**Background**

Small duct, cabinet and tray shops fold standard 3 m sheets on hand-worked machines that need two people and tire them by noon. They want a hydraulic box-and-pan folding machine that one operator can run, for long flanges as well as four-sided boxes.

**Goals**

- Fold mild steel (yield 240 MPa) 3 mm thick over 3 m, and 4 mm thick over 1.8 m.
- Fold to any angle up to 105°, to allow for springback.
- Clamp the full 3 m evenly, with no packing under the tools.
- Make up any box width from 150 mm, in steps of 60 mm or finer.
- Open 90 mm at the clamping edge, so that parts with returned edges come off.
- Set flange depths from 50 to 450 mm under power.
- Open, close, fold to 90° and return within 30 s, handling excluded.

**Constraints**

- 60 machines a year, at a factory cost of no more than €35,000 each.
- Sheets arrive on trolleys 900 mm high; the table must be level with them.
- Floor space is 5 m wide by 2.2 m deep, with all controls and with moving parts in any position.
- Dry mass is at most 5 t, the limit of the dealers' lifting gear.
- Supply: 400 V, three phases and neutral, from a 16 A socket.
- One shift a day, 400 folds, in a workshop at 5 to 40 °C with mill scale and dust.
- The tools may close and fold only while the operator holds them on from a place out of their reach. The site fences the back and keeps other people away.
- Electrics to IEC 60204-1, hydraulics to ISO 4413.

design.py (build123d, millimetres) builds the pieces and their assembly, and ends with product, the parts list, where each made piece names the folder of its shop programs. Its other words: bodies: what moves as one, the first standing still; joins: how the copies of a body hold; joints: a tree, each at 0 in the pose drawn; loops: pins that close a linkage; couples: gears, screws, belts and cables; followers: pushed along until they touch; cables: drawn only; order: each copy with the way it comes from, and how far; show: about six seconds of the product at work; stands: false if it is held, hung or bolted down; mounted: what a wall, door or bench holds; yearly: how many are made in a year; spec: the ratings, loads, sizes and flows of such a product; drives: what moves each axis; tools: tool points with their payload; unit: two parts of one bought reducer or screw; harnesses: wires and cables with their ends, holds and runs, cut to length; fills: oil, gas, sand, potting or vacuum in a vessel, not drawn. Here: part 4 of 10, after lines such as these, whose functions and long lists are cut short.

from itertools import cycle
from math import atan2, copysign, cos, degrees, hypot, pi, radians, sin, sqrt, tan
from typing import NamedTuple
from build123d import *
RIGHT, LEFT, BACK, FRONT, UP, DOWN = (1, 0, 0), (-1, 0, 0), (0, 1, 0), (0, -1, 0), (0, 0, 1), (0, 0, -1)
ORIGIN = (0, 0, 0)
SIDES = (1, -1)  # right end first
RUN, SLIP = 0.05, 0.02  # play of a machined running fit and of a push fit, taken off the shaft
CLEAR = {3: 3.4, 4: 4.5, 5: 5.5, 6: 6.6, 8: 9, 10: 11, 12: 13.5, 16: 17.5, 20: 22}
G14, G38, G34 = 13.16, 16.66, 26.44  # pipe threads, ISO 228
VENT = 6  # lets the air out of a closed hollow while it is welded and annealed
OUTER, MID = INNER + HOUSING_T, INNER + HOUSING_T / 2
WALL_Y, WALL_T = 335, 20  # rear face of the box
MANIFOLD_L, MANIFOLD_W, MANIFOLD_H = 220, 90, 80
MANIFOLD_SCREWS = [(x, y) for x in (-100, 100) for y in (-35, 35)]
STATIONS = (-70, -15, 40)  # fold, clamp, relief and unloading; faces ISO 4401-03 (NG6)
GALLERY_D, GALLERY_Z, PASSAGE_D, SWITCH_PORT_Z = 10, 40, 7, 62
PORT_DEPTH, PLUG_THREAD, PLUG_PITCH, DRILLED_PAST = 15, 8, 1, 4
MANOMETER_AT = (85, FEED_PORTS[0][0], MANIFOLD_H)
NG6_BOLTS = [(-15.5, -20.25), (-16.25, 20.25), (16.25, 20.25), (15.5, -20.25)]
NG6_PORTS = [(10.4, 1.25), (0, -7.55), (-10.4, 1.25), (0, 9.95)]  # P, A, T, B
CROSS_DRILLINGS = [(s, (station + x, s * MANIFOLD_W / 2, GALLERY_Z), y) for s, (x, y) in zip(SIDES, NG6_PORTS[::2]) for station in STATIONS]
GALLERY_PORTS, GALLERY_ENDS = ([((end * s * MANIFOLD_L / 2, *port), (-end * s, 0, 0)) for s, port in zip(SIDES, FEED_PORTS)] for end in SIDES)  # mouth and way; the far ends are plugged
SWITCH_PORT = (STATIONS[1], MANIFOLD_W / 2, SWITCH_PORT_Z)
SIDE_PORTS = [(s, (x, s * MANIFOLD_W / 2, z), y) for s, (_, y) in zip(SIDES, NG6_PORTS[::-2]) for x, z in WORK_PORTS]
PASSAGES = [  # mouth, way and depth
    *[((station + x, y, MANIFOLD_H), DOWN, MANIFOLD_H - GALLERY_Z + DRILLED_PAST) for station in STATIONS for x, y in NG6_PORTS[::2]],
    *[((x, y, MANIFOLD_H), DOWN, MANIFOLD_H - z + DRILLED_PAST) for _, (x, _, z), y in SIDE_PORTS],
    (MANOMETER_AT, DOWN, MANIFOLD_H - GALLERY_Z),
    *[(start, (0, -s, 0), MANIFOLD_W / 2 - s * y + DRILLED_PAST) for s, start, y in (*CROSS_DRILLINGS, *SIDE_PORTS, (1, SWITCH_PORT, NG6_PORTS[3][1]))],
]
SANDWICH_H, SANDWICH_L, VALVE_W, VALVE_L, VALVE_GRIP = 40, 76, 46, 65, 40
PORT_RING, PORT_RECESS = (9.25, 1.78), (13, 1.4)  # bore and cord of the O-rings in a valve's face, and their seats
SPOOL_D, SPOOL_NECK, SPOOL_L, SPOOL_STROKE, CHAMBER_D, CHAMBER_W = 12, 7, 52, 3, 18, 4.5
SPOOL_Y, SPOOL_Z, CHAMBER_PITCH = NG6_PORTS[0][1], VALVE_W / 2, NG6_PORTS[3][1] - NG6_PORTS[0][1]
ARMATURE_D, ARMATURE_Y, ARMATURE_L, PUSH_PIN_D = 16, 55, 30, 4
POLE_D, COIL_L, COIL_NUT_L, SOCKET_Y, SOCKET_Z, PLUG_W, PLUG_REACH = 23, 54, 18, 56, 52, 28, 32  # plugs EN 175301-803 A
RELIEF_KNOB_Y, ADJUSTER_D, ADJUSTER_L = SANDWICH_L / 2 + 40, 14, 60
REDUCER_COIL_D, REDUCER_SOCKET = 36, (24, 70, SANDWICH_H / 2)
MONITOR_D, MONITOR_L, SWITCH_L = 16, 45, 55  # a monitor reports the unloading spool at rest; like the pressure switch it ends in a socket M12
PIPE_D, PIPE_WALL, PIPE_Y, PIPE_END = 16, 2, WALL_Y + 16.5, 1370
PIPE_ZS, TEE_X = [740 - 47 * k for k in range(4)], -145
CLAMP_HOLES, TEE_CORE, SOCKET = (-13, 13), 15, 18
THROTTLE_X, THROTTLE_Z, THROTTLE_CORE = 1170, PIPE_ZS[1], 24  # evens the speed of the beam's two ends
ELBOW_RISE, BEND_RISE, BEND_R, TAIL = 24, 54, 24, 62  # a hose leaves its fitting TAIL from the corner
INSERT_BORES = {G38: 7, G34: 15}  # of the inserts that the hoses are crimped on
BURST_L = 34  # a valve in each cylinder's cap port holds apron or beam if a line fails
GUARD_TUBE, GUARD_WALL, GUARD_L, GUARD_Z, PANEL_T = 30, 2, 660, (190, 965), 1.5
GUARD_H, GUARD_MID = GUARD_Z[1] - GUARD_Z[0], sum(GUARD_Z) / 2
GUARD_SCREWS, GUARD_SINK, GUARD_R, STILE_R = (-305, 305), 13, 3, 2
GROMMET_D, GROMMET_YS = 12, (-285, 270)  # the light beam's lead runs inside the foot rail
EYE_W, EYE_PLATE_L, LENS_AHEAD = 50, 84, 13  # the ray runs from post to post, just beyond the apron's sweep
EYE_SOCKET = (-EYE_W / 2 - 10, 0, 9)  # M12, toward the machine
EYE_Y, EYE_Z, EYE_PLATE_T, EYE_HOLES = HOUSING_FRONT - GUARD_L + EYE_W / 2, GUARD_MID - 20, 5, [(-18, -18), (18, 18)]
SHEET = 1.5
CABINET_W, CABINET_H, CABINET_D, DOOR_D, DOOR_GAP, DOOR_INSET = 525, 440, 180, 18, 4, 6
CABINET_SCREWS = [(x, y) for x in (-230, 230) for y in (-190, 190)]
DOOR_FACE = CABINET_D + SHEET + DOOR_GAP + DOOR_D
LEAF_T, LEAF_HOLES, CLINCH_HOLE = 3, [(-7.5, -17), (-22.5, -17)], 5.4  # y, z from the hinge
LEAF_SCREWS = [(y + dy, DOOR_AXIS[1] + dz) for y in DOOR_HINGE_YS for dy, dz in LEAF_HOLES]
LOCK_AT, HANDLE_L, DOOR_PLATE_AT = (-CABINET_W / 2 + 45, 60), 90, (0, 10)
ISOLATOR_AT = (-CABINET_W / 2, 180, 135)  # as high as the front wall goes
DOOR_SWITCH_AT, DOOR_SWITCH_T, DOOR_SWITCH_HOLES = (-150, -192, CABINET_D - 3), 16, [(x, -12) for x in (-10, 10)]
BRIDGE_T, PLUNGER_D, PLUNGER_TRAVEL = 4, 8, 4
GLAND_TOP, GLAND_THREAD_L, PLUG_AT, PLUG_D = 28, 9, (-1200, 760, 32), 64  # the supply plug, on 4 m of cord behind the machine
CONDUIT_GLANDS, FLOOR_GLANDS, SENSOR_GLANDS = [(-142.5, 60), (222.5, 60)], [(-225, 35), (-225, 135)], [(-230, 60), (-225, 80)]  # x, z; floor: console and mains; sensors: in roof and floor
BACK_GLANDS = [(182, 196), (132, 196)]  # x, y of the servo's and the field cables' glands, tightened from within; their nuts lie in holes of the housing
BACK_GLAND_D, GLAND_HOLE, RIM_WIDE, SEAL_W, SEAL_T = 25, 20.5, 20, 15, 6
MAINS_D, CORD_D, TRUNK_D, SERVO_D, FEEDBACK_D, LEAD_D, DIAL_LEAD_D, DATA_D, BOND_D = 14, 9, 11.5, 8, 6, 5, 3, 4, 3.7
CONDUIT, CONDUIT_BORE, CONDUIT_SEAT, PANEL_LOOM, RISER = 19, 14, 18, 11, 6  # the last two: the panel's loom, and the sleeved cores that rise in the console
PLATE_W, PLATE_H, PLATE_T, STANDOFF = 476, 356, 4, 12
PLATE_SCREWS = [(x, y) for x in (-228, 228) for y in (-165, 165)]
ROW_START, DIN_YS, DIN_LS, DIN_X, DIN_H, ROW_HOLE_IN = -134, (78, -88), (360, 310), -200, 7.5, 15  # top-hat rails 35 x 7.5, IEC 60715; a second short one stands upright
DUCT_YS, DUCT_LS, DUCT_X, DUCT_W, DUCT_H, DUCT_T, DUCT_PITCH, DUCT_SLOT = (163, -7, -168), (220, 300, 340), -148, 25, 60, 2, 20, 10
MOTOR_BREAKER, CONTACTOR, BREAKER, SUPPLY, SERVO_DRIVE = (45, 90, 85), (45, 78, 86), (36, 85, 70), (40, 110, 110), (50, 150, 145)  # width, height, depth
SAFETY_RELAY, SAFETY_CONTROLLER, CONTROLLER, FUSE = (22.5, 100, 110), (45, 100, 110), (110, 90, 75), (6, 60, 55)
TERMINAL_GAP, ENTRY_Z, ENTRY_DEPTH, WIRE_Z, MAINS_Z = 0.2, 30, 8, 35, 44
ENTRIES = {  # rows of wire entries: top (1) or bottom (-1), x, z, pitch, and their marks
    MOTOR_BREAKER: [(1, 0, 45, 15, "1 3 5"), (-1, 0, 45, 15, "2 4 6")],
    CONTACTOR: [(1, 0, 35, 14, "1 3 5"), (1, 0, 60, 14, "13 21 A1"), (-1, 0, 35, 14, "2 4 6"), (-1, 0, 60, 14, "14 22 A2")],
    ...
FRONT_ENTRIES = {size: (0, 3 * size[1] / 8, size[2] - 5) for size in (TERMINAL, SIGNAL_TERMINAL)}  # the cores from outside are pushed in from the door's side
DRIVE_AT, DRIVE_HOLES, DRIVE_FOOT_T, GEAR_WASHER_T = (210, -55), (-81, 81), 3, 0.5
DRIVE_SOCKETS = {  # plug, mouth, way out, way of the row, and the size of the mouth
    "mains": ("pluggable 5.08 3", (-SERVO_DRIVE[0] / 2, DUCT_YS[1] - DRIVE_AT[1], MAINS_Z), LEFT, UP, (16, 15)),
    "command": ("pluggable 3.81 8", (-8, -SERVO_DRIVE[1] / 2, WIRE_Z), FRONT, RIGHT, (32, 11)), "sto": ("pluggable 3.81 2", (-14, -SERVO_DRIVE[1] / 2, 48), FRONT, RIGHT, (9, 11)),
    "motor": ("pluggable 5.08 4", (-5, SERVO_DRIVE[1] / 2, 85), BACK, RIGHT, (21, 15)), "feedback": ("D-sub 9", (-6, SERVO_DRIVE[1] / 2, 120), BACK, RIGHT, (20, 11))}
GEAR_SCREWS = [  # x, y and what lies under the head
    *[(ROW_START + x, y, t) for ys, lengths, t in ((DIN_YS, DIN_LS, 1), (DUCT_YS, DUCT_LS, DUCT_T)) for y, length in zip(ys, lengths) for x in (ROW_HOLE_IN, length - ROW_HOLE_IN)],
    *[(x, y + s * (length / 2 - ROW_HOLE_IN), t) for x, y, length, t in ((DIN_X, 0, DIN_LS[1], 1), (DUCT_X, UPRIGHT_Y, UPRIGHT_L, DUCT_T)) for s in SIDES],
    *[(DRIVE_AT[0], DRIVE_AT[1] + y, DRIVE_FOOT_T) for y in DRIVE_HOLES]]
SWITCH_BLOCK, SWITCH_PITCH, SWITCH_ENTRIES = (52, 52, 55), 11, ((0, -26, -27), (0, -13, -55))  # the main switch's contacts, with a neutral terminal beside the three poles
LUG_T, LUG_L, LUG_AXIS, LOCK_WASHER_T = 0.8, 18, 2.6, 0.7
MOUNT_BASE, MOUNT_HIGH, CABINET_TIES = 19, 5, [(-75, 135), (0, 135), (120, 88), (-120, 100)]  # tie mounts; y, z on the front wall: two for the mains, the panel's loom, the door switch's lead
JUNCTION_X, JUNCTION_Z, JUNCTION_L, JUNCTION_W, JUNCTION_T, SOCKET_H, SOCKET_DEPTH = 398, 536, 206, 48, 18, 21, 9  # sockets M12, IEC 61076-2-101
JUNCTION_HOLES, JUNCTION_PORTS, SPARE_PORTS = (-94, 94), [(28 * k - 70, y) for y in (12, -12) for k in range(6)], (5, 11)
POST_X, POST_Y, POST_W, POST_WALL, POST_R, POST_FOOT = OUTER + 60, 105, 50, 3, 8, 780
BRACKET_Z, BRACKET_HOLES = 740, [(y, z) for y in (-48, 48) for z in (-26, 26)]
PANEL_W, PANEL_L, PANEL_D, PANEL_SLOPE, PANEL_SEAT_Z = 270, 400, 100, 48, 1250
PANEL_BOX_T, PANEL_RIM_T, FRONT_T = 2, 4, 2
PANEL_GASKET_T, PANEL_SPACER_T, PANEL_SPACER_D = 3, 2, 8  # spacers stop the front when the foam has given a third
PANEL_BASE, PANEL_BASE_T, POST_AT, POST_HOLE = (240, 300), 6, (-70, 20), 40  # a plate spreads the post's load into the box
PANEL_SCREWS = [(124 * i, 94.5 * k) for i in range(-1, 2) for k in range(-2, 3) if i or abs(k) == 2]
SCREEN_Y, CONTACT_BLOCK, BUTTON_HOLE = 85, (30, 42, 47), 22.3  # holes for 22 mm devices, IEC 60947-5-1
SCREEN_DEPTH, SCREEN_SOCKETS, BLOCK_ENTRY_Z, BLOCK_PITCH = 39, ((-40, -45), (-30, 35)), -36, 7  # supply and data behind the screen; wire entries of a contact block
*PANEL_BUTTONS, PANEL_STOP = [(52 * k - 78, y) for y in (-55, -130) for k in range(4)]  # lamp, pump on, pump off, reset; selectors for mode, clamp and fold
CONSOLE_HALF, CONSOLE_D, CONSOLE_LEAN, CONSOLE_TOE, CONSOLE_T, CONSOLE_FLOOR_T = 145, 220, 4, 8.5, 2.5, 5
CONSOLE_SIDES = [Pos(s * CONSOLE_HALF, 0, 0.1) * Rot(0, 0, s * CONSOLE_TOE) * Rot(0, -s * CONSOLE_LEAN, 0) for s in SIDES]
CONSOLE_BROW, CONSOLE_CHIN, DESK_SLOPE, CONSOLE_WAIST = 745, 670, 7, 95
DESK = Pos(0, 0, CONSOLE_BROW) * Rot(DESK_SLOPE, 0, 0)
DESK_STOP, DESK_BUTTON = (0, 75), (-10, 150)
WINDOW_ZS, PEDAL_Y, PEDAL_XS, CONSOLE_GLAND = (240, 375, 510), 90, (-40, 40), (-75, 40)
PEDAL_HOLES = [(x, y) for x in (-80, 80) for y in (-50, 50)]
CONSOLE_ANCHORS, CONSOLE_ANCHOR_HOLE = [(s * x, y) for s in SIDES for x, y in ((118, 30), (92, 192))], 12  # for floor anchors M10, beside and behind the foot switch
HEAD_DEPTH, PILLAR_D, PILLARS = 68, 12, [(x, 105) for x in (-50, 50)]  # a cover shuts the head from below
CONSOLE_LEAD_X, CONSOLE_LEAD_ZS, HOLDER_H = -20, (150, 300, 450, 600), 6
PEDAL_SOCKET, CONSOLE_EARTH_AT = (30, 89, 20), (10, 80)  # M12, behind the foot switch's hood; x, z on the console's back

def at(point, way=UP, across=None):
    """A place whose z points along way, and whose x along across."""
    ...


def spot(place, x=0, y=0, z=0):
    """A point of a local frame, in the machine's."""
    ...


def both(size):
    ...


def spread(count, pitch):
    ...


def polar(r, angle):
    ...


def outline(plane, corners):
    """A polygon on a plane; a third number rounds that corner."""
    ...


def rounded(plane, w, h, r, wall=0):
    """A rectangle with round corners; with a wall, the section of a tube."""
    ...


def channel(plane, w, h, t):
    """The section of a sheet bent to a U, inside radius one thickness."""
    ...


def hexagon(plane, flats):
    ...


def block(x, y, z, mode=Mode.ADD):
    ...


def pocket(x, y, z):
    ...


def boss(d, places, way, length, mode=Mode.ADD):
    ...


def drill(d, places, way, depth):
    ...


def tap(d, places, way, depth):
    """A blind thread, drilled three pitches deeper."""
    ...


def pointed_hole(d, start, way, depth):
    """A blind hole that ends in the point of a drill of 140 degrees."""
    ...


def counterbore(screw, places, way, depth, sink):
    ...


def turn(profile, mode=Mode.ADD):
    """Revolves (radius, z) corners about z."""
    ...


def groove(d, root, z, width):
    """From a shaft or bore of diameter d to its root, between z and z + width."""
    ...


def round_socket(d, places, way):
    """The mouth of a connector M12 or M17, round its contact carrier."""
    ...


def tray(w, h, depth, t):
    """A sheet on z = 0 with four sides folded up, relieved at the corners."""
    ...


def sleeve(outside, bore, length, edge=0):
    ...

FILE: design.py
def make_manifold():
    """Three faces ISO 4401-03 on top; ports G3/8, gauge and switch ports G1/4."""
    with BuildPart() as p:
        block(both(MANIFOLD_L), both(MANIFOLD_W), (0, MANIFOLD_H))
        tap(8, [(x, y, 0) for x, y in MANIFOLD_SCREWS], UP, 17)
        tap(5, [(s + x, y, MANIFOLD_H) for s in STATIONS for x, y in NG6_BOLTS], DOWN, 12)
        for (port, way), (end, back) in zip(GALLERY_PORTS, GALLERY_ENDS):
            tap(G38, [port], way, PORT_DEPTH)
            tap(G14, [end], back, PORT_DEPTH)
            drill(GALLERY_D, [port], way, MANIFOLD_L)
        for start, way, depth in PASSAGES:
            pointed_hole(PASSAGE_D, start, way, depth)
        for s, start, _ in CROSS_DRILLINGS:
            drill(PLUG_THREAD, [start], (0, -s, 0), 10)
        for s, start, _ in SIDE_PORTS:
            tap(G38, [start], (0, -s, 0), PORT_DEPTH)
        tap(G14, [MANOMETER_AT], DOWN, PORT_DEPTH)
        tap(G14, [SWITCH_PORT], FRONT, PORT_DEPTH)
    return p.part


def make_pressure_switch():
    with BuildPart() as p:
        boss(G14, [ORIGIN], DOWN, 12)
        extrude(hexagon(Plane.XY, 24), 26)
        boss(22, [ORIGIN], UP, SWITCH_L)
        round_socket(12, [(0, 0, SWITCH_L)], DOWN)
    return p.part


def valve_face(height, port_depth):
    """Bolt holes, ports and O-ring seats of ISO 4401-03, on z = 0."""
    ports = [(x, y, 0) for x, y in NG6_PORTS]
    drill(CLEAR[5], [(x, y, 0) for x, y in NG6_BOLTS], UP, height)
    drill(PASSAGE_D, ports, UP, port_depth)
    drill(PORT_RECESS[0], ports, UP, PORT_RECESS[1])


def make_sandwich_valve(ends):
    """A cartridge with its adjuster at each of the ends, a plug at any other."""
    with BuildPart() as p:
        block(both(VALVE_W), both(SANDWICH_L), (0, SANDWICH_H))
        for s in SIDES:
            seat = Plane((0, s * SANDWICH_L / 2, SANDWICH_H / 2), RIGHT, (0, s, 0))
            extrude(hexagon(seat, 22), 25 if s in ends else 5)
            if s in ends:
                boss(ADJUSTER_D, [seat.origin], seat.z_dir, ADJUSTER_L)
                extrude(hexagon(seat.offset(25), 19), 7)
        valve_face(SANDWICH_H, SANDWICH_H)
    return p.part


def make_reducing_valve():
    """Its proportional solenoid is at the rear, with the amplifier plug toward +x."""
    seat = Plane((0, SANDWICH_L / 2, SANDWICH_H / 2), RIGHT, BACK)
    with BuildPart() as p:
        add(make_sandwich_valve(()))
        boss(REDUCER_COIL_D, [seat.offset(5).origin], BACK, COIL_L)
        boss(POLE_D, [seat.offset(5).origin], BACK, COIL_L + COIL_NUT_L)
        extrude(rounded(Plane(REDUCER_SOCKET, UP, RIGHT), PLUG_W - 2, PLUG_W - 2, 2), -REDUCER_SOCKET[0])
        add(at(REDUCER_SOCKET, RIGHT, UP) * make_valve_plug())
    return p.part


def fluted_knob(d, z, height):
    with BuildSketch(Plane.XY.offset(z)) as rim:
        Circle(d / 2)
        with PolarLocations(0.55 * d, 8):
            Circle(d / 8, mode=Mode.SUBTRACT)
    extrude(rim.sketch, height)


def make_relief_valve_knob():
    with BuildPart() as p:
        boss(24, [ORIGIN], UP, 26)
        fluted_knob(40, 8, 16)
        drill(ADJUSTER_D, [ORIGIN], UP, SANDWICH_L / 2 + ADJUSTER_L - RELIEF_KNOB_Y)
    return p.part


def make_solenoid_valve(ends):
    """Five chambers along the spool, T, A, P, B and T again; at each of the ends a pole tube with the nut for its coil, at any other a monitor."""
    room, link, side = SPOOL_L + 2 * SPOOL_STROKE + RUN, 9, NG6_PORTS[0][0]
    chambers = [SPOOL_Y + k * CHAMBER_PITCH for k in range(-2, 3)]
    with BuildPart() as p:
        extrude(outline(Plane.XZ, [(-SPOOL_Z, 0), (SPOOL_Z, 0), (SPOOL_Z, VALVE_W, 1), (-SPOOL_Z, VALVE_W, 1)]), VALVE_L / 2, both=True)
        for s in SIDES:
            seat = Plane((0, s * VALVE_L / 2, SPOOL_Z), RIGHT, (0, s, 0))
            if s in ends:
                boss(POLE_D, [seat.origin], seat.z_dir, COIL_L)
                boss(32, [seat.offset(COIL_L).origin], seat.z_dir, COIL_NUT_L)
                drill(8, [seat.offset(COIL_L + COIL_NUT_L).origin], -seat.z_dir, 3)
                drill(PUSH_PIN_D + 1, [(0, 0, SPOOL_Z)], seat.z_dir, ARMATURE_Y)
                drill(ARMATURE_D + 0.2, [(0, s * (ARMATURE_Y - SPOOL_STROKE - RUN), SPOOL_Z)], seat.z_dir, ARMATURE_L + 2 * (SPOOL_STROKE + RUN))
            else:
                extrude(hexagon(seat, 24), 8)
                boss(MONITOR_D, [seat.origin], seat.z_dir, MONITOR_L)
                round_socket(12, [seat.offset(MONITOR_L).origin], -seat.z_dir)
        valve_face(VALVE_W, link + 2)
        drill(9.5, [(x, y, VALVE_GRIP) for x, y in NG6_BOLTS], UP, VALVE_W)
        drill(SPOOL_D + RUN, [(0, SPOOL_Y - room / 2, SPOOL_Z)], BACK, room)
        for x, y in zip((-side + 3, 0, side - 3, 0, -side + 3), chambers):
            drill(CHAMBER_D, [(0, y - CHAMBER_W / 2, SPOOL_Z)], BACK, CHAMBER_W)
            pocket((x - 3.5, x + 3.5), (y - CHAMBER_W / 2, y + CHAMBER_W / 2), (link - 3, SPOOL_Z))
        pocket((-side - 0.5, 4.5 - side), (chambers[0], chambers[-1]), (link - 3, link + 4))
    return p.part


def make_valve_spool(ends, necks):
    """With the armature of the solenoid at each of the ends; origin on its axis."""
    with BuildPart() as p:
        boss(SPOOL_D, [(0, 0, SPOOL_Y - SPOOL_L / 2)], UP, SPOOL_L)
        for start, end in necks:
            groove(SPOOL_D, SPOOL_NECK, SPOOL_Y + start, end - start)
        for s in ends:
            boss(PUSH_PIN_D, [ORIGIN], (0, 0, s), ARMATURE_Y)
            boss(ARMATURE_D, [(0, 0, s * ARMATURE_Y)], (0, 0, s), ARMATURE_L)
    return p.part


def make_valve_coil():
    """In the valve's frame, on its rear end."""
    seat = [(0, VALVE_L / 2, SPOOL_Z)]
    with BuildPart() as p:
        boss(VALVE_W - 1, seat, BACK, COIL_L)
        chamfer(p.edges().filter_by(GeomType.CIRCLE), 1.5)
        extrude(rounded(Plane((0, SOCKET_Y, SOCKET_Z)), PLUG_W - 2, PLUG_W - 2, 2), SPOOL_Z - SOCKET_Z)
        drill(POLE_D, seat, BACK, COIL_L)
    return p.part


def make_valve_plug():
    """Its gland points to the front."""
    gland = Plane((0, 0, PLUG_W / 2), RIGHT, FRONT)
    with BuildPart() as p:
        extrude(rounded(Plane.XY, PLUG_W, PLUG_W, 3), PLUG_W)
        boss(6, [ORIGIN], UP, PLUG_W + 2)
        boss(14, [gland.origin], FRONT, PLUG_REACH)
        extrude(hexagon(gland.offset(PLUG_REACH - 12), 17), 9)
    return p.part


def make_pressure_gauge():
    """A tick every 25 bar."""
    dial = Plane((0, 12, 162), (1, 0, -1), BACK)
    with BuildPart() as p:
        boss(G14, [ORIGIN], DOWN, 12)
        extrude(hexagon(Plane.XY, 17), 14)
        boss(12, [ORIGIN], UP, 135)
        extrude(hexagon(Plane.XY.offset(105), 17), 20)
        boss(63, [dial.offset(2).origin], FRONT, 28)
        boss(68, [dial.offset(3).origin], FRONT, 6)
        drill(59, [dial.origin], BACK, 3)
        drill(4, [(0, 0, -12)], UP, 150)
        extrude(outline(dial, [(-7, -2), (21, 0), (-7, 2)]), 1)
        with BuildSketch(dial):
            with PolarLocations(25, 11, 0, -270, endpoint=True):
                Rectangle(6, 1)
        extrude(amount=-0.5, mode=Mode.SUBTRACT)
    return p.part


# Oil lines: tube 16 x 2, fittings with 24 degree cones (ISO 8434-1) and crimped hose ends


def make_pipe(length):
    return sleeve(PIPE_D, PIPE_D - 2 * PIPE_WALL, length)


def make_long_pipe():
    return make_pipe(PIPE_END - TEE_X - TEE_CORE)


def make_short_pipe():
    return make_pipe(PIPE_END + TEE_X - TEE_CORE)


def make_middle_pipe():
    return make_pipe(THROTTLE_X - THROTTLE_CORE - TEE_X - TEE_CORE)


def make_end_pipe():
    return make_pipe(PIPE_END - THROTTLE_X - THROTTLE_CORE)


def hose_tail(start, way, d):
    """Swivel nut and ferrule."""
    start, way = Vector(start), Vector(way)
    boss(d - 2, [start], way, TAIL)
    extrude(hexagon(Plane(start + way * 16, z_dir=way), d + 6), 14)
    boss(d + 6, [start + way * 34], way, TAIL - 34)


def stud_end(thread):
    boss(thread, [ORIGIN], DOWN, 12)
    extrude(hexagon(Plane.XY, round(thread + 5.5)), 8)


def make_hose_stud(thread):
    with BuildPart() as p:
        stud_end(thread)
        hose_tail(ORIGIN, UP, round(thread))
        drill(INSERT_BORES[thread], [(0, 0, -12)], UP, TAIL + 12)
    return p.part


def make_hose_elbow(thread):
    d = round(thread)
    with BuildPart() as p:
        stud_end(thread)
        extrude(rounded(Plane.XY.offset(8), d + 2, d + 2, 3), ELBOW_RISE + d / 2 - 7)
        hose_tail((0, 0, ELBOW_RISE), RIGHT, d)
        drill(d - 7, [(0, 0, -12)], UP, ELBOW_RISE + 12 + d / 2 - 3)
        drill(INSERT_BORES[thread], [(0, 0, ELBOW_RISE)], RIGHT, TAIL)
    return p.part


def make_burst_valve():
    """Its sprung disc is left out"""
    with BuildPart() as p:
        stud_end(G38)
        extrude(hexagon(Plane.XY, 22), BURST_L)
        drill(G38, [(0, 0, BURST_L)], DOWN, PORT_DEPTH)
        drill(9, [(0, 0, -12)], UP, BURST_L)
    return p.part


def make_hose_bend():
    """A stud, and on it the swivel nut of a hose end of bent tube."""
    with BuildPart() as p:
        with BuildLine(Plane.XZ) as way:
            FilletPolyline((0, -12), (0, BEND_RISE), (TAIL, BEND_RISE), radius=BEND_R)
        with BuildSketch(Plane.XY.offset(-12)):
            Circle(6.5)
            Circle(4.5, mode=Mode.SUBTRACT)
        sweep(path=way.wire())
        stud_end(G38)
        extrude(hexagon(Plane.XY.offset(11), 24), 17)
        boss(23, [(TAIL, 0, BEND_RISE)], LEFT, 30)
        drill(9, [(0, 0, -12)], UP, 40)
        drill(INSERT_BORES[G38], [(TAIL, 0, BEND_RISE)], LEFT, 30)
    return p.part


def make_pipe_union():
    """The pipe ends at the origin; the hose leaves along z."""
    with BuildPart() as p:
        extrude(hexagon(Plane.XY, 27), -SOCKET)
        extrude(hexagon(Plane.XY.offset(4), 24), 8)
        hose_tail(ORIGIN, UP, 17)
        drill(PIPE_D, [ORIGIN], DOWN, SOCKET)
        boss(20, [ORIGIN], UP, 4)
        drill(INSERT_BORES[G38], [ORIGIN], UP, TAIL)
    return p.part


def pipe_sockets(core):
    """Union nuts at both ends of a body along x, and the way through it."""
    for s in SIDES:
        extrude(hexagon(Plane((s * core, 0, 0), BACK, (s, 0, 0)), 27), SOCKET)
        drill(PIPE_D, [(s * core, 0, 0)], (s, 0, 0), SOCKET)
    drill(PIPE_D - 2 * PIPE_WALL, [(-core, 0, 0)], RIGHT, 2 * core)


def make_pipe_tee():
    with BuildPart() as p:
        block(both(2 * TEE_CORE), both(20), both(20))
        hose_tail(ORIGIN, UP, 17)
        pipe_sockets(TEE_CORE)
        drill(INSERT_BORES[G38], [ORIGIN], UP, TAIL)
    return p.part


def make_throttle_valve():
    """The needle stands half open under its knob."""
    with BuildPart() as p:
        block(both(2 * THROTTLE_CORE - 12), both(23), (-11.5, 18))
        boss(22, [(-THROTTLE_CORE, 0, 0)], RIGHT, 2 * THROTTLE_CORE)
        pipe_sockets(THROTTLE_CORE)
        turn([(0, -1), (4, 7), (4, 34), (0, 34)])
        extrude(hexagon(Plane.XY.offset(18), 19), 10)
        fluted_knob(32, 32, 22)
    return p.part


def make_pipe_clamp_half():
    """DIN 3015-1, group 2; the pipe runs along x on z = 0."""
    height = PIPE_Y - WALL_Y
    with BuildPart() as p:
        extrude(rounded(Plane.XY.offset(0.3), 30, 42, 4), height - 0.3)
        drill(PIPE_D, [(-15, 0, 0)], RIGHT, 30)
        drill(CLEAR[6], [(0, y, 0) for y in CLAMP_HOLES], UP, height)
    return p.part


# Side guards with the light beam


def guard_tube(length, mitred, r=GUARD_R, wall=GUARD_WALL):
    """Along z; a mitred one is longest on its +y side."""
    extrude(rounded(Plane.XY, GUARD_TUBE, GUARD_TUBE, r, wall), length / 2, both=True)
    for s in SIDES if mitred else ():
        extrude(outline(Plane.YZ, [(GUARD_TUBE / 2, s * length / 2), (-GUARD_TUBE / 2, s * length / 2), (-GUARD_TUBE / 2, s * (length / 2 - GUARD_TUBE))]), GUARD_TUBE, both=True, mode=Mode.SUBTRACT)


def make_guard_stile():
    """Square bar, which the screws can clamp to the housing"""
    with BuildPart() as p:
        guard_tube(GUARD_H, True, STILE_R, 0)
        counterbore(10, [(0, -GUARD_TUBE / 2, z) for z in GUARD_SCREWS], BACK, GUARD_TUBE, GUARD_SINK)
    return p.part


def make_guard_post():
    with BuildPart() as p:
        guard_tube(GUARD_H, True)
    return p.part


def make_guard_rail():
    with BuildPart() as p:
        guard_tube(GUARD_L, True)
    return p.part


def make_guard_mid_rail():
    with BuildPart() as p:
        guard_tube(GUARD_L - 2 * GUARD_TUBE, False)
        drill(VENT, [(0, -GUARD_TUBE / 2, 0)], BACK, GUARD_WALL)
    return p.part


def make_guard_foot_rail():
    with BuildPart() as p:
        guard_tube(GUARD_L, True)
        for s, z in zip(SIDES, GROMMET_YS):
            drill(GROMMET_D, [(0, -s * GUARD_TUBE / 2, z)], (0, s, 0), GUARD_WALL)
    return p.part


def make_grommet():
    """The wall lies under z = 0."""
    neck = GROMMET_D / 2
    with BuildPart() as p:
        turn([(2.5, 2), (neck + 2, 2, 1), (neck + 2, 0), (neck, 0), (neck, -GUARD_WALL), (neck + 1, -GUARD_WALL), (neck - 0.5, -GUARD_WALL - 2), (2.5, -GUARD_WALL - 2)])
    return p.part


def make_guard_panel():
    with BuildPart() as p:
        Box(PANEL_T, GUARD_L - 2 * GUARD_TUBE, (GUARD_H - 3 * GUARD_TUBE) / 2)
    return p.part


def make_light_beam_plate():
    with BuildPart() as p:
        extrude(rounded(Plane(((EYE_W - EYE_PLATE_L) / 2, 0, 0)), EYE_PLATE_L, 60, 3), EYE_PLATE_T)
        drill(4, [(x, y, 0) for x, y in EYE_HOLES], UP, EYE_PLATE_T)
    return p.part


def make_light_beam_sensor():
    with BuildPart() as p:
        extrude(rounded(Plane.XY, EYE_W, EYE_W, 4), 16)
        boss(20, [(LENS_AHEAD, 0, 0)], UP, 22)
        boss(14, [EYE_SOCKET], RIGHT, 12)
        round_socket(12, [EYE_SOCKET], RIGHT)
        drill(CLEAR[4], [(x, y, 0) for x, y in EYE_HOLES], UP, 16)
    return p.part


# Cabinet, control panel and pedal console


def make_cabinet():
    with BuildPart() as p:
        tray(CABINET_W, CABINET_H, CABINET_D, SHEET)
        drill(CLEAR[8], [(x, y, 0) for x, y in CABINET_SCREWS], UP, SHEET)
        drill(BACK_GLAND_D + 0.5, [(x, y, 0) for x, y in BACK_GLANDS], UP, SHEET)
        drill(GLAND_HOLE, [(x, CABINET_H / 2, z) for x, z in CONDUIT_GLANDS], FRONT, SHEET)
        for s, (x, z) in zip(SIDES, SENSOR_GLANDS):
            drill(12.5, [(x, s * CABINET_H / 2, z)], (0, -s, 0), SHEET)
        drill(BUTTON_HOLE, [ISOLATOR_AT], RIGHT, SHEET)
        drill(GLAND_HOLE, [(x, -CABINET_H / 2, z) for x, z in FLOOR_GLANDS], BACK, SHEET)
        drill(CLINCH_HOLE, [(CABINET_W / 2, y, z) for y, z in LEAF_SCREWS], LEFT, SHEET)
    return p.part


def make_cabinet_rim():
    with BuildPart() as p:
        block(both(CABINET_W), both(CABINET_H), (0, SHEET))
        extrude(rounded(Plane.XY, CABINET_W - 2 * RIM_WIDE, CABINET_H - 2 * RIM_WIDE, 5), SHEET, mode=Mode.SUBTRACT)
    return p.part


def make_door_seal():
    """The door's edge sinks into it by a third"""
    with BuildPart() as p:
        block(both(CABINET_W), both(CABINET_H), (0, SEAL_T))
        pocket(both(CABINET_W - 2 * SEAL_W), both(CABINET_H - 2 * SEAL_W), (0, SEAL_T))
    return p.part


def make_cabinet_door():
    """Its face lies on z = 0, the edges are folded toward +z; y points down."""
    with BuildPart() as p:
        tray(CABINET_W - 2 * DOOR_INSET, CABINET_H - 2 * DOOR_INSET, DOOR_D, SHEET)
        drill(BUTTON_HOLE, [(LOCK_AT[0], -LOCK_AT[1], 0)], UP, SHEET)
    return p.part


def make_door_plate():
    with BuildPart() as p:
        extrude(rounded(Plane.XY, 110, 55, 3), 1)
    return p.part


def make_door_switch():
    """The plunger leaves it at the origin, along z."""
    with BuildPart() as p:
        extrude(rounded(Plane.XY, 30, DOOR_SWITCH_T, 2), -50)
        boss(12, [ORIGIN], UP, 12)
        drill(PLUNGER_D + RUN, [ORIGIN], UP, 12)
        drill(PLUNGER_D + 2 + RUN, [ORIGIN], DOWN, PLUNGER_TRAVEL + 3)
        drill(CLEAR[4], [(x, -DOOR_SWITCH_T / 2, z) for x, z in DOOR_SWITCH_HOLES], BACK, DOOR_SWITCH_T)
    return p.part


def make_door_switch_plunger():
    """Pressed in by the shut door."""
    r, tip = PLUNGER_D / 2, DOOR_FACE - SHEET - DOOR_SWITCH_AT[2]
    with BuildPart() as p:
        turn([(0, -PLUNGER_TRAVEL - 2), (r + 1, -PLUNGER_TRAVEL - 2), (r + 1, -PLUNGER_TRAVEL), (r, -PLUNGER_TRAVEL), (r, tip, 2), (0, tip)])
    return p.part


def make_door_switch_bracket():
    """A bridge whose legs are welded to the cabinet's floor; the switch lies under z = 0."""
    with BuildPart() as p:
        extrude(channel(Plane.XZ, 50, CABINET_H / 2 - SHEET + DOOR_SWITCH_AT[1] - DOOR_SWITCH_T / 2, BRIDGE_T), 12, both=True)
        drill(4, [(x, 0, 0) for x, _ in DOOR_SWITCH_HOLES], UP, BRIDGE_T)
    return p.part


def make_mounting_plate():
    with BuildPart() as p:
        extrude(rounded(Plane.XY, PLATE_W, PLATE_H, 3), -PLATE_T)
        drill(CLEAR[6], [(x, y, 0) for x, y in PLATE_SCREWS], DOWN, PLATE_T)
        drill(4, [(x, y, 0) for x, y, _ in GEAR_SCREWS], DOWN, PLATE_T)
    return p.part


def make_plate_standoff():
    return sleeve(16, 6, STANDOFF)


def make_din_rail(length):
    side = [(13.5, 0), (13.5, DIN_H - 1), (17.5, DIN_H - 1), (17.5, DIN_H), (12.5, DIN_H), (12.5, 1)]
    with BuildPart() as p:
        extrude(outline(Plane.YZ, side + [(-y, z) for y, z in side[::-1]]), length / 2, both=True)
        drill(CLEAR[4], [(x, 0, 0) for x in both(length - 2 * ROW_HOLE_IN)], UP, 1)
    return p.part


def duct_slots(length):
    return spread(int(length // DUCT_PITCH), DUCT_PITCH)

def make_wiring_duct(length, branches=()):
    """The fingers of its +y wall are broken out at each x where another duct branches off."""
    with BuildPart() as p:
        block(both(length), both(DUCT_W), (0, DUCT_H))
        pocket(both(length), both(DUCT_W - 2 * DUCT_T), (DUCT_T, DUCT_H))
        with BuildSketch(Plane.XY.offset(15)):
            with Locations(*[(x, 0) for x in duct_slots(length)]):
                Rectangle(DUCT_SLOT, DUCT_W)
        extrude(amount=DUCT_H, mode=Mode.SUBTRACT)
        for x in branches:
            pocket((x - DUCT_W / 2, x + DUCT_W / 2), (0, DUCT_W), (15, DUCT_H))
        for s in SIDES:
            pocket(both(length), (s * (DUCT_W / 2 - 0.6), s * DUCT_W), (DUCT_H - 7, DUCT_H - 4))
        drill(CLEAR[4], [(x, 0, 0) for x in both(length - 2 * ROW_HOLE_IN)], UP, DUCT_T)
    return p.part


def make_duct_lid(length):
    """Lies on z = 0 and snaps into the duct's grooves."""
    half = DUCT_W / 2
    side = [(half, 0), (half, -4), (half - 0.5, -4), (half + 0.2, -7), (half + 1.2, -7), (half + 1.2, 1.2)]
    with BuildPart() as p:
        extrude(outline(Plane.YZ, side + [(-y, z) for y, z in side[::-1]]), length / 2, both=True)
    return p.part


def rail_case(size, poles=0):
    """Snaps over the flanges of a top-hat rail that lies on z = 0; a terminal screw for each pole in both shoulders. Gives the plane of its front."""
    w, h, depth = size
    side = [(17.5, DIN_H), (17.5, DIN_H - 1), (17, DIN_H - 1), (17.6, 4), (h / 2, 4), (h / 2, depth - 5), (h / 4, depth - 5), (h / 4, depth + DIN_H)]
    extrude(outline(Plane.YZ, side + [(-y, z) for y, z in side[::-1]]), w / 2, both=True)
    if poles:
        drill(min(w // poles - 2, 7), [(w * (k + 0.5) / poles - w / 2, y, depth - 5) for k in range(poles) for y in both(0.8 * h)], DOWN, 4)
    for end, x, z, pitch, marks in ENTRIES.get(size, ()):
        drill(min(pitch - 1, 6), [(x + dx, end * h / 2, z) for dx in spread(len(marks.split()), pitch)], (0, -end, 0), ENTRY_DEPTH)
    return Plane.XY.offset(depth + DIN_H)


def make_motor_breaker():
    with BuildPart() as p:
        front = rail_case(MOTOR_BREAKER, 3)
        boss(28, [front.origin], UP, 3)
        extrude(rounded(front, 6, 26, 2), 12)
    return p.part


def make_contactor():
    with BuildPart() as p:
        front = rail_case(CONTACTOR, 3)
        extrude(rounded(front, 22, 14, 1), -4, mode=Mode.SUBTRACT)
        extrude(rounded(front.offset(-4), 10, 8, 1), 3)
    return p.part


def make_circuit_breaker():
    with BuildPart() as p:
        front = rail_case(BREAKER, 2)
        boss(14, [front.origin + (x - 5, 0, -3) for x in both(BREAKER[0] / 2)], RIGHT, 10)
        extrude(rounded(front.rotated((-35, 0, 0)), BREAKER[0] - 4, 4, 1), 11)
    return p.part


def make_module(size, poles, lamps):
    with BuildPart() as p:
        front = rail_case(size, poles)
        boss(3, [front.origin + (6 * k - 3 * (lamps - 1), 14) for k in range(lamps)], UP, 1)
    return p.part


def make_terminal(size, clamps=1):
    with BuildPart() as p:
        front = rail_case(size)
        drill(min(size[0] / clamps - 1, 4), [front.origin + (x, y) for x in spread(clamps, size[0] / clamps) for y in both(14)], DOWN, 5)
        if size in FRONT_ENTRIES:
            drill(size[0] - 1, [FRONT_ENTRIES[size]], DOWN, 5)
    return p.part


def make_fuse_terminal():
    """The fuse lies in a lever, which swings up."""
    with BuildPart() as p:
        front = rail_case(FUSE)
        extrude(rounded(front, FUSE[0] - 1, 26, 1), 6)
    return p.part


def make_servo_drive():
    w, h, depth = SERVO_DRIVE
    with BuildPart() as p:
        block(both(w), both(h + 24), (0, DRIVE_FOOT_T))
        block(both(w), both(h), (0, depth))
        for z in range(15, depth - 20, 12):
            pocket((w / 2 - 12, w / 2), both(h), (z, z + 8))
        pocket(both(w - 14), (h / 2 - 24, h / 2 - 10), (depth - 1, depth))
        boss(6, [(9 * k - 13.5, h / 2 - 34, depth) for k in range(4)], UP, 1.5)
        drill(CLEAR[4], [(0, y, 0) for y in DRIVE_HOLES], UP, DRIVE_FOOT_T)
        for name, (_, point, out, row, size) in DRIVE_SOCKETS.items():
            extrude(rounded(Plane(point, row, out), *size, 1), -ENTRY_DEPTH, mode=Mode.SUBTRACT)
            if name == "feedback":
                extrude(rounded(Plane(point, row, out), size[0] - 4, size[1] - 4, 1), -ENTRY_DEPTH)
    return p.part


def make_earth_stud():
    with BuildPart() as p:
        turn([(0, 0), (6, 0), (6, 2), (3, 2), (3, 12), (0, 12)])
    return p.part


def make_earth_lug():
    """The wire leaves along x."""
    with BuildPart() as p:
        extrude(outline(Plane.XY, [(-6, -6, 5), (6, -6, 5), (10, -1.5), (10, 1.5), (6, 6, 5), (-6, 6, 5)]), LUG_T)
        boss(5, [(8, 0, LUG_AXIS)], RIGHT, LUG_L - 8)
        drill(BOND_D, [(LUG_L, 0, LUG_AXIS)], LEFT, 8)
        drill(6.4, [ORIGIN], UP, LUG_T)
    return p.part


def make_cable_holder():
    """The cable runs along x."""
    loop = [(-4, 0, HOLDER_H)]
    with BuildPart() as p:
        extrude(rounded(Plane.XY, 28, 28, 3), 3)
        boss(RISER + 3, loop, RIGHT, 8)
        drill(RISER, loop, RIGHT, 8)
    return p.part


def make_tie_mount():
    """The cable runs along x, and its tie passes under the bridge."""
    with BuildPart() as p:
        extrude(rounded(Plane.XY, MOUNT_BASE, MOUNT_BASE, 2), 1.5)
        block(both(9), both(7), (0, MOUNT_HIGH))
        pocket(both(5), both(7), (1.5, MOUNT_HIGH - 1.5))
    return p.part


def make_junction_block():
    """Twelve sockets M12, of which two are capped; the trunk cable comes in at +x."""
    with BuildPart() as p:
        extrude(rounded(Plane.XY, JUNCTION_L, JUNCTION_W, 6), JUNCTION_T)
        boss(15, [(x, y, 0) for x, y in JUNCTION_PORTS], UP, SOCKET_H)
        round_socket(12, [(x, y, SOCKET_H) for k, (x, y) in enumerate(JUNCTION_PORTS) if k not in SPARE_PORTS], DOWN)
        boss(16, [(JUNCTION_L / 2, 0, JUNCTION_T / 2)], RIGHT, 15)
        drill(CLEAR[4], [(x, 0, 0) for x in JUNCTION_HOLES], UP, JUNCTION_T)
    return p.part


def make_hinge_pin_half():
    """Lift-off hinge along y; this leaf is screwed to the cabinet's side, the other is welded to the door."""
    with BuildPart() as p:
        boss(12, [ORIGIN], FRONT, 30)
        block((-7, LEAF_T - 7), (-30, 0), (-25, -1))
        boss(6, [ORIGIN], BACK, 22)
        drill(CLEAR[4], [(-7, y, z) for y, z in LEAF_HOLES], RIGHT, LEAF_T)
    return p.part


def make_hinge_socket_half():
    with BuildPart() as p:
        boss(12, [ORIGIN], BACK, 30)
        block((-7 - DOOR_INSET, -3), (0, 30), (2.5, 6))
        block((-7 - DOOR_INSET, -3 - DOOR_INSET), (0, 30), (2.5, 14))
        drill(6 + 2 * RUN, [ORIGIN], BACK, 24)
    return p.part


def make_lock_body():
    with BuildPart() as p:
        turn([(6, 4), (13, 4), (14, 0), (11, 0), (11, -DOOR_D - DOOR_GAP - SHEET), (6, -DOOR_D - DOOR_GAP - SHEET)])
    return p.part


def make_lock_spindle():
    behind = CABINET_D - DOOR_FACE
    with BuildPart() as p:
        turn([(0, 24), (10, 24, 2), (10, 4), (6 - RUN, 4), (6 - RUN, behind), (0, behind)])
        extrude(outline(Plane.XY.offset(15), [(-8, 0), (8, 0), (6, -HANDLE_L, 5), (-6, -HANDLE_L, 5)]), 7)
        block(both(8), both(8), (behind, behind - 2.8))
        pocket(both(2), both(9), (16, 24))
        drill(6, [(0, 0, behind - 3)], UP, 12)
    return p.part


def make_lock_cam():
    """Its ramps draw the door onto the seal."""
    with BuildPart() as p:
        extrude(outline(Plane.XY, [(9, -9, 4), (9, 9, 4), (-20, 9), (-20, -9)]), -3)
        with BuildSketch(Plane.XY.offset(-3)) as foot:
            with Locations((-24, 0)):
                RectangleRounded(30, 26, 11)
        extrude(foot.sketch, -1)
        extrude(foot.sketch, 3, taper=72)
        pocket(both(8), both(8), (-3, 0))
    return p.part


def make_isolator_body():
    with BuildPart() as p:
        extrude(rounded(Plane.XY, 64, 64, 5), 8)
        boss(22, [ORIGIN], DOWN, 12)
        drill(8 + RUN, [(0, 0, 8)], DOWN, 15)
    return p.part


def make_isolator_knob():
    with BuildPart() as p:
        boss(8, [(0, 0, -7)], UP, 15)
        boss(44, [(0, 0, 8)], UP, 8)
        extrude(rounded(Plane.XY.offset(16), 12, 50, 4), 16)
    return p.part


def contact_block(w, h, depth):
    """Screws onto a 22 mm device from behind the panel, which lies on z = 0."""
    boss(29, [ORIGIN], DOWN, 8)
    extrude(rounded(Plane.XY.offset(-8), w, h, 3), 8 - depth)
    drill(22, [ORIGIN], DOWN, 14)


def make_contact_block(clamps):
    """Its wires go in at either side"""
    with BuildPart() as p:
        contact_block(*CONTACT_BLOCK)
        for s in SIDES:
            drill(4, [(x, s * CONTACT_BLOCK[1] / 2, BLOCK_ENTRY_Z) for x in spread(clamps, BLOCK_PITCH)], (0, -s, 0), ENTRY_DEPTH)
    return p.part


def make_main_switch_contacts():
    """The supply comes in from below and leaves at the end."""
    with BuildPart() as p:
        contact_block(*SWITCH_BLOCK)
        for (_, y, z), way in zip(SWITCH_ENTRIES, (BACK, UP)):
            drill(6, [(x, y, z) for x in spread(4, SWITCH_PITCH)], way, ENTRY_DEPTH)
    return p.part


def make_push_button():
    with BuildPart() as p:
        turn([(0, -12), (11, -12), (11, 0), (14.75, 0), (14.75, 9), (13, 11), (11.5, 11), (11.5, 13, 1), (0, 13)])
    return p.part


def make_pilot_light():
    with BuildPart() as p:
        turn([(0, -12), (11, -12), (11, 0), (14.75, 0), (14.75, 5), (13, 5), (13, 13, 4), (0, 14)])
    return p.part


def make_selector():
    with BuildPart() as p:
        add(make_push_button())
        extrude(rounded(Plane.XY.offset(11), 7, 22, 2), 16)
    return p.part


def make_stop_collar():
    with BuildPart() as p:
        turn([(0, -12), (11, -12), (11, 0), (30, 0), (30, 1), (14.75, 1), (14.75, 11), (8, 11), (8, 0), (0, 0)])
    return p.part


def make_stop_head():
    with BuildPart() as p:
        turn([(0, 5), (8 - RUN, 5), (8 - RUN, 20), (20, 22), (20, 36, 6), (0, 39)])
    return p.part


def make_gland(d, *ways):
    with BuildPart() as p:
        turn([(0, -9), (d / 2, -9), (d / 2, 5), (d / 2 + 3, 5), (d / 2 + 3, d + 8, 2.5), (0, d + 8)])
        extrude(hexagon(Plane.XY, d + 5), 4)
        for cable, x, y in ways:
            drill(cable, [(x, y, -9)], UP, d + 17)
    return p.part


def make_conduit_gland():
    """The conduit clicks into its mouth."""
    with BuildPart() as p:
        add(make_gland(20, (CONDUIT_BORE, 0, 0)))
        drill(CONDUIT, [(0, 0, GLAND_TOP)], DOWN, CONDUIT_SEAT)
    return p.part


def make_mains_plug():
    """IEC 60309, 16 A, five poles; the cable comes in at the origin."""
    with BuildPart() as p:
        turn([(0, 0), (16, 0), (18, 25), (28, 55), (28, 88), (PLUG_D / 2, 88), (PLUG_D / 2, 96), (28, 96), (28, 133), (25, 133), (25, 96), (0, 96)])
        boss(5, [(*polar(13.25, 72 * k), 96) for k in range(5)], UP, 35)
    return p.part


def make_post_bracket():
    """The fixed half of a wall swivel joint; origin on its axis, wall toward -x."""
    wall = OUTER - POST_X
    with BuildPart() as p:
        extrude(rounded(Plane.YZ.offset(wall), 118, 74, 6), 12)
        block((wall, 0), both(66), (-32, 20))
        turn([(0, -37), (39, -37, 5), (39, 20), (0, 20)])
        drill(56 + 2 * RUN, [(0, 0, 20)], DOWN, 35)
        drill(CONDUIT, [(0, 0, -37)], UP, 30)  # a retaining ring holds the conduit in it
        groove(78, 76, 4, 1.5)
        extrude(hexagon(Plane((39, 0, 13), BACK, RIGHT), 4), -5, mode=Mode.SUBTRACT)  # the screw of its brake
        drill(CLEAR[8], [(wall, y, z) for y, z in BRACKET_HOLES], RIGHT, 12)
    return p.part


def make_post_swivel():
    seat = POST_FOOT - BRACKET_Z
    with BuildPart() as p:
        turn([(0, -14), (28, -14), (28, 20), (39, 20), (39, 30), (0, 30)])
        extrude(outline(Plane.XY.offset(30), [(s * x, s * y, 4) for s in SIDES for x, y in ((36, -22), (36, 22), (22, 36), (-22, 36))]), 68)
        extrude(rounded(Plane.XY.offset(seat), POST_W + 0.4, POST_W + 0.4, POST_R), 60, mode=Mode.SUBTRACT)
        drill(36, [(0, 0, -14)], UP, 60)
        drill(8, [(0, y, 75) for y in (-9, 9)], RIGHT, 36)
    return p.part


def make_panel_post():
    height, rise = PANEL_SEAT_Z - POST_FOOT, POST_W * tan(radians(PANEL_SLOPE))
    with BuildPart() as p:
        extrude(rounded(Plane.XY, POST_W, POST_W, POST_R, POST_WALL), height + rise)
        extrude(outline(Plane.YZ, [(-POST_W, height - rise), (POST_W, height + rise), (-POST_W, height + rise)]), POST_W, both=True, mode=Mode.SUBTRACT)
    return p.part


def make_panel_base():
    with BuildPart() as p:
        extrude(rounded(Plane.XY, *PANEL_BASE, 10), -PANEL_BASE_T)
        drill(POST_HOLE, [(*POST_AT, 0)], DOWN, PANEL_BASE_T)
    return p.part


def make_panel_box():
    with BuildPart() as p:
        tray(PANEL_W, PANEL_L, PANEL_D, PANEL_BOX_T)
        drill(POST_HOLE, [(*POST_AT, 0)], UP, PANEL_BOX_T)
    return p.part


def panel_opening(thickness, hole):
    extrude(rounded(Plane.XY, PANEL_W - 2 * RIM_WIDE, PANEL_L - 2 * RIM_WIDE, 5), thickness, mode=Mode.SUBTRACT)
    drill(hole, [(x, y, 0) for x, y in PANEL_SCREWS], UP, thickness)


def make_panel_rim():
    with BuildPart() as p:
        block(both(PANEL_W), both(PANEL_L), (0, PANEL_RIM_T))
        panel_opening(PANEL_RIM_T, 4)
    return p.part


def make_panel_gasket():
    with BuildPart() as p:
        extrude(rounded(Plane.XY, PANEL_W - 4, PANEL_L - 4, 5), PANEL_GASKET_T)
        panel_opening(PANEL_GASKET_T, PANEL_SPACER_D)
    return p.part


def make_panel_front():
    with BuildPart() as p:
        extrude(rounded(Plane.XY, PANEL_W - 4, PANEL_L - 4, 5), FRONT_T)
        pocket(both(197), (SCREEN_Y - 70.5, SCREEN_Y + 70.5), (0, FRONT_T))
        drill(BUTTON_HOLE, [(x, y, 0) for x, y in PANEL_BUTTONS + [PANEL_STOP]], UP, FRONT_T)
        drill(CLEAR[4], [(x, y, 0) for x, y in PANEL_SCREWS], UP, FRONT_T)
    return p.part


def make_touch_panel():
    with BuildPart() as p:
        extrude(rounded(Plane.XY, 214, 158, 6), 6)
        block(both(196), both(140), (-SCREEN_DEPTH, 0))
        for (x, y), size in zip(SCREEN_SOCKETS, ((11, 15), (16, 11))):
            extrude(rounded(Plane((x, y, -SCREEN_DEPTH)), *size, 1), ENTRY_DEPTH, mode=Mode.SUBTRACT)
        pocket(both(154), both(86), (5, 6))
        for s in SIDES:
            extrude(outline(Plane.XZ, [(s * 98, -FRONT_T), (s * 99.1, -FRONT_T), (s * 98, -9)]), 15, both=True)
    return p.part


def console_half(y, z):
    """Half the clear width between the sides, which close in upward and rearward."""
    lean, toe = radians(CONSOLE_LEAN), radians(CONSOLE_TOE)
    return CONSOLE_HALF - y * tan(toe) - (z * tan(lean) + CONSOLE_T / 2 / cos(lean)) / cos(toe)


def make_console_side():
    lean, toe = radians(CONSOLE_LEAN), radians(CONSOLE_TOE)
    top = CONSOLE_BROW + CONSOLE_D * tan(radians(DESK_SLOPE))
    profile = [(0, 0), (CONSOLE_D, 0), (CONSOLE_D, top), (0, CONSOLE_BROW, 5), (0, CONSOLE_CHIN), (CONSOLE_WAIST, 610, 60), (CONSOLE_WAIST - 10, 160, 80), (0, 90, 15)]
    with BuildPart() as p:
        extrude(outline(Plane.YZ, [((y + z * tan(lean) * sin(toe)) / cos(toe), z / cos(lean), *r) for y, z, *r in profile]), CONSOLE_T / 2, both=True)
        for z in WINDOW_ZS:
            extrude(rounded(Plane((0, 159, z), BACK, RIGHT), 88, 106, 6), CONSOLE_T, both=True, mode=Mode.SUBTRACT)
    return p.part


def make_console_back():
    top = CONSOLE_BROW + (CONSOLE_D - CONSOLE_T) * tan(radians(DESK_SLOPE)) - CONSOLE_T / cos(radians(DESK_SLOPE))
    with BuildPart() as p:
        extrude(outline(Plane.XZ, [(s * console_half(CONSOLE_D, z), z) for s, z in ((-1, CONSOLE_FLOOR_T), (1, CONSOLE_FLOOR_T), (1, top), (-1, top))]), CONSOLE_T)
        drill(GLAND_HOLE, [(CONSOLE_GLAND[0], 0, CONSOLE_GLAND[1])], FRONT, CONSOLE_T)
    return p.part


def make_console_floor():
    with BuildPart() as p:
        extrude(outline(Plane.XY, [(s * console_half(y, CONSOLE_FLOOR_T), y) for s, y in ((-1, 0), (1, 0), (1, CONSOLE_D), (-1, CONSOLE_D))]), CONSOLE_FLOOR_T)
        drill(4, [(x, PEDAL_Y + y, 0) for x, y in PEDAL_HOLES], UP, CONSOLE_FLOOR_T)
        drill(CONSOLE_ANCHOR_HOLE, [(x, y, 0) for x, y in CONSOLE_ANCHORS], UP, CONSOLE_FLOOR_T)
    return p.part


def make_console_desk():
    """Top and brow in one bend; the top lies under z = 0."""
    t, lean = CONSOLE_T, radians(DESK_SLOPE)
    drop, length = CONSOLE_BROW - CONSOLE_CHIN, CONSOLE_D / cos(lean)
    chin = (-drop * sin(lean), -drop * cos(lean))
    with BuildPart() as p:
        extrude(outline(Plane.YZ, [chin, (0, 0, 2 * t), (length, 0), (length, -t), (t * (1 - sin(lean)) / cos(lean), -t, t), (chin[0] + t * cos(lean), chin[1] - t * sin(lean))]), CONSOLE_HALF, both=True)
        for s, side in zip(SIDES, CONSOLE_SIDES):
            with Locations(DESK.inverse() * side):
                pocket((-s * t / 2, s * CONSOLE_HALF), both(3 * CONSOLE_D), (0, 2 * CONSOLE_BROW))
        brow = [(s * console_half(t, z), z) for s in SIDES for z in (0, 2 * CONSOLE_BROW)[::s]]
        extrude(outline(Plane(DESK.inverse() * Plane.XZ.location), brow), 2 * CONSOLE_D, both=True, mode=Mode.INTERSECT)
        drill(BUTTON_HOLE, [(*DESK_STOP, 0), (*DESK_BUTTON, 0)], DOWN, t)
    return p.part


def make_console_cover():
    """Parallel to the desk, 1 clear of the walls; the leads pass a notch in its rear edge."""
    edges = [(console_half(*spot(DESK, 0, y, -HEAD_DEPTH)[1:]) - 1, y) for y in (-4, CONSOLE_D - 11)]
    with BuildPart() as p:
        extrude(outline(Plane.XY, [(s * x, y, 2) for s in SIDES for x, y in edges[::s]]), -SHEET)
        extrude(rounded(Plane((CONSOLE_LEAD_X, edges[1][1], 0)), 12, 24, 4), -SHEET, mode=Mode.SUBTRACT)
        drill(CLEAR[6], [(x, y, 0) for x, y in PILLARS], DOWN, SHEET)
    return p.part


def make_console_pillar():
    with BuildPart() as p:
        boss(PILLAR_D, [ORIGIN], UP, HEAD_DEPTH - CONSOLE_T)
        tap(6, [ORIGIN], UP, 13)
    return p.part


def make_foot_switch_base():
    with BuildPart() as p:
        extrude(rounded(Plane.XY, 196, 150, 6), 6)
        block(both(150), (45, 75), (6, 40))
        block((PEDAL_SOCKET[0], 75), (70, PEDAL_SOCKET[1] + 11), (6, 32))
        round_socket(12, [PEDAL_SOCKET], RIGHT)
        for x in (-72.5, 0, 72.5):
            block((x - 2.5, x + 2.5), (25, 45), (6, 32))
        boss(6, [(-72.5, 35, 24)], RIGHT, 145)
        drill(CLEAR[4], [(x, y, 0) for x, y in PEDAL_HOLES], UP, 6)
    return p.part


def make_foot_switch_hood():
    with BuildPart() as p:
        extrude(outline(Plane.XZ, [(-98, 6), (98, 6), (98, 112, 16), (-98, 112, 16)]), 75, both=True)
        extrude(outline(Plane.XZ.offset(-72), [(-95, 6), (95, 6), (95, 109, 13), (-95, 109, 13)]), 150, mode=Mode.SUBTRACT)
        extrude(outline(Plane.YZ, [(-75, 6), (-35, 6), (-75, 80)]), 100, both=True, mode=Mode.SUBTRACT)
        pocket(both(150), (45, 75), (6, 40))
    return p.part


def make_pedal():
    """Origin on its pivot."""
    with BuildPart() as p:
        extrude(outline(Plane.YZ, [(7, -7, 4), (7, 7, 4), (-95, 7, 4), (-95, -7)]), 29.8, both=True)
        drill(6 + 2 * RUN, [(-30, 0, 0)], RIGHT, 60)
    return p.part


# Places


def outward(side, x, y, z):
    """On the right (1) or left (-1) end: z points away from the middle, y up."""
    return at((side * x, y, z), (side, 0, 0), (0, side, 0))


def inward(side, x, y, z):
    return at((side * x, y, z), (-side, 0, 0), (0, -side, 0))


def along(places, *zs):
    return [place * Pos(0, 0, z) for place in places for z in zs]


class Terminal(NamedTuple):
    piece: str
    copy: str
    size: tuple
    seat: Location
    strip: int
    cable: str
    net: str
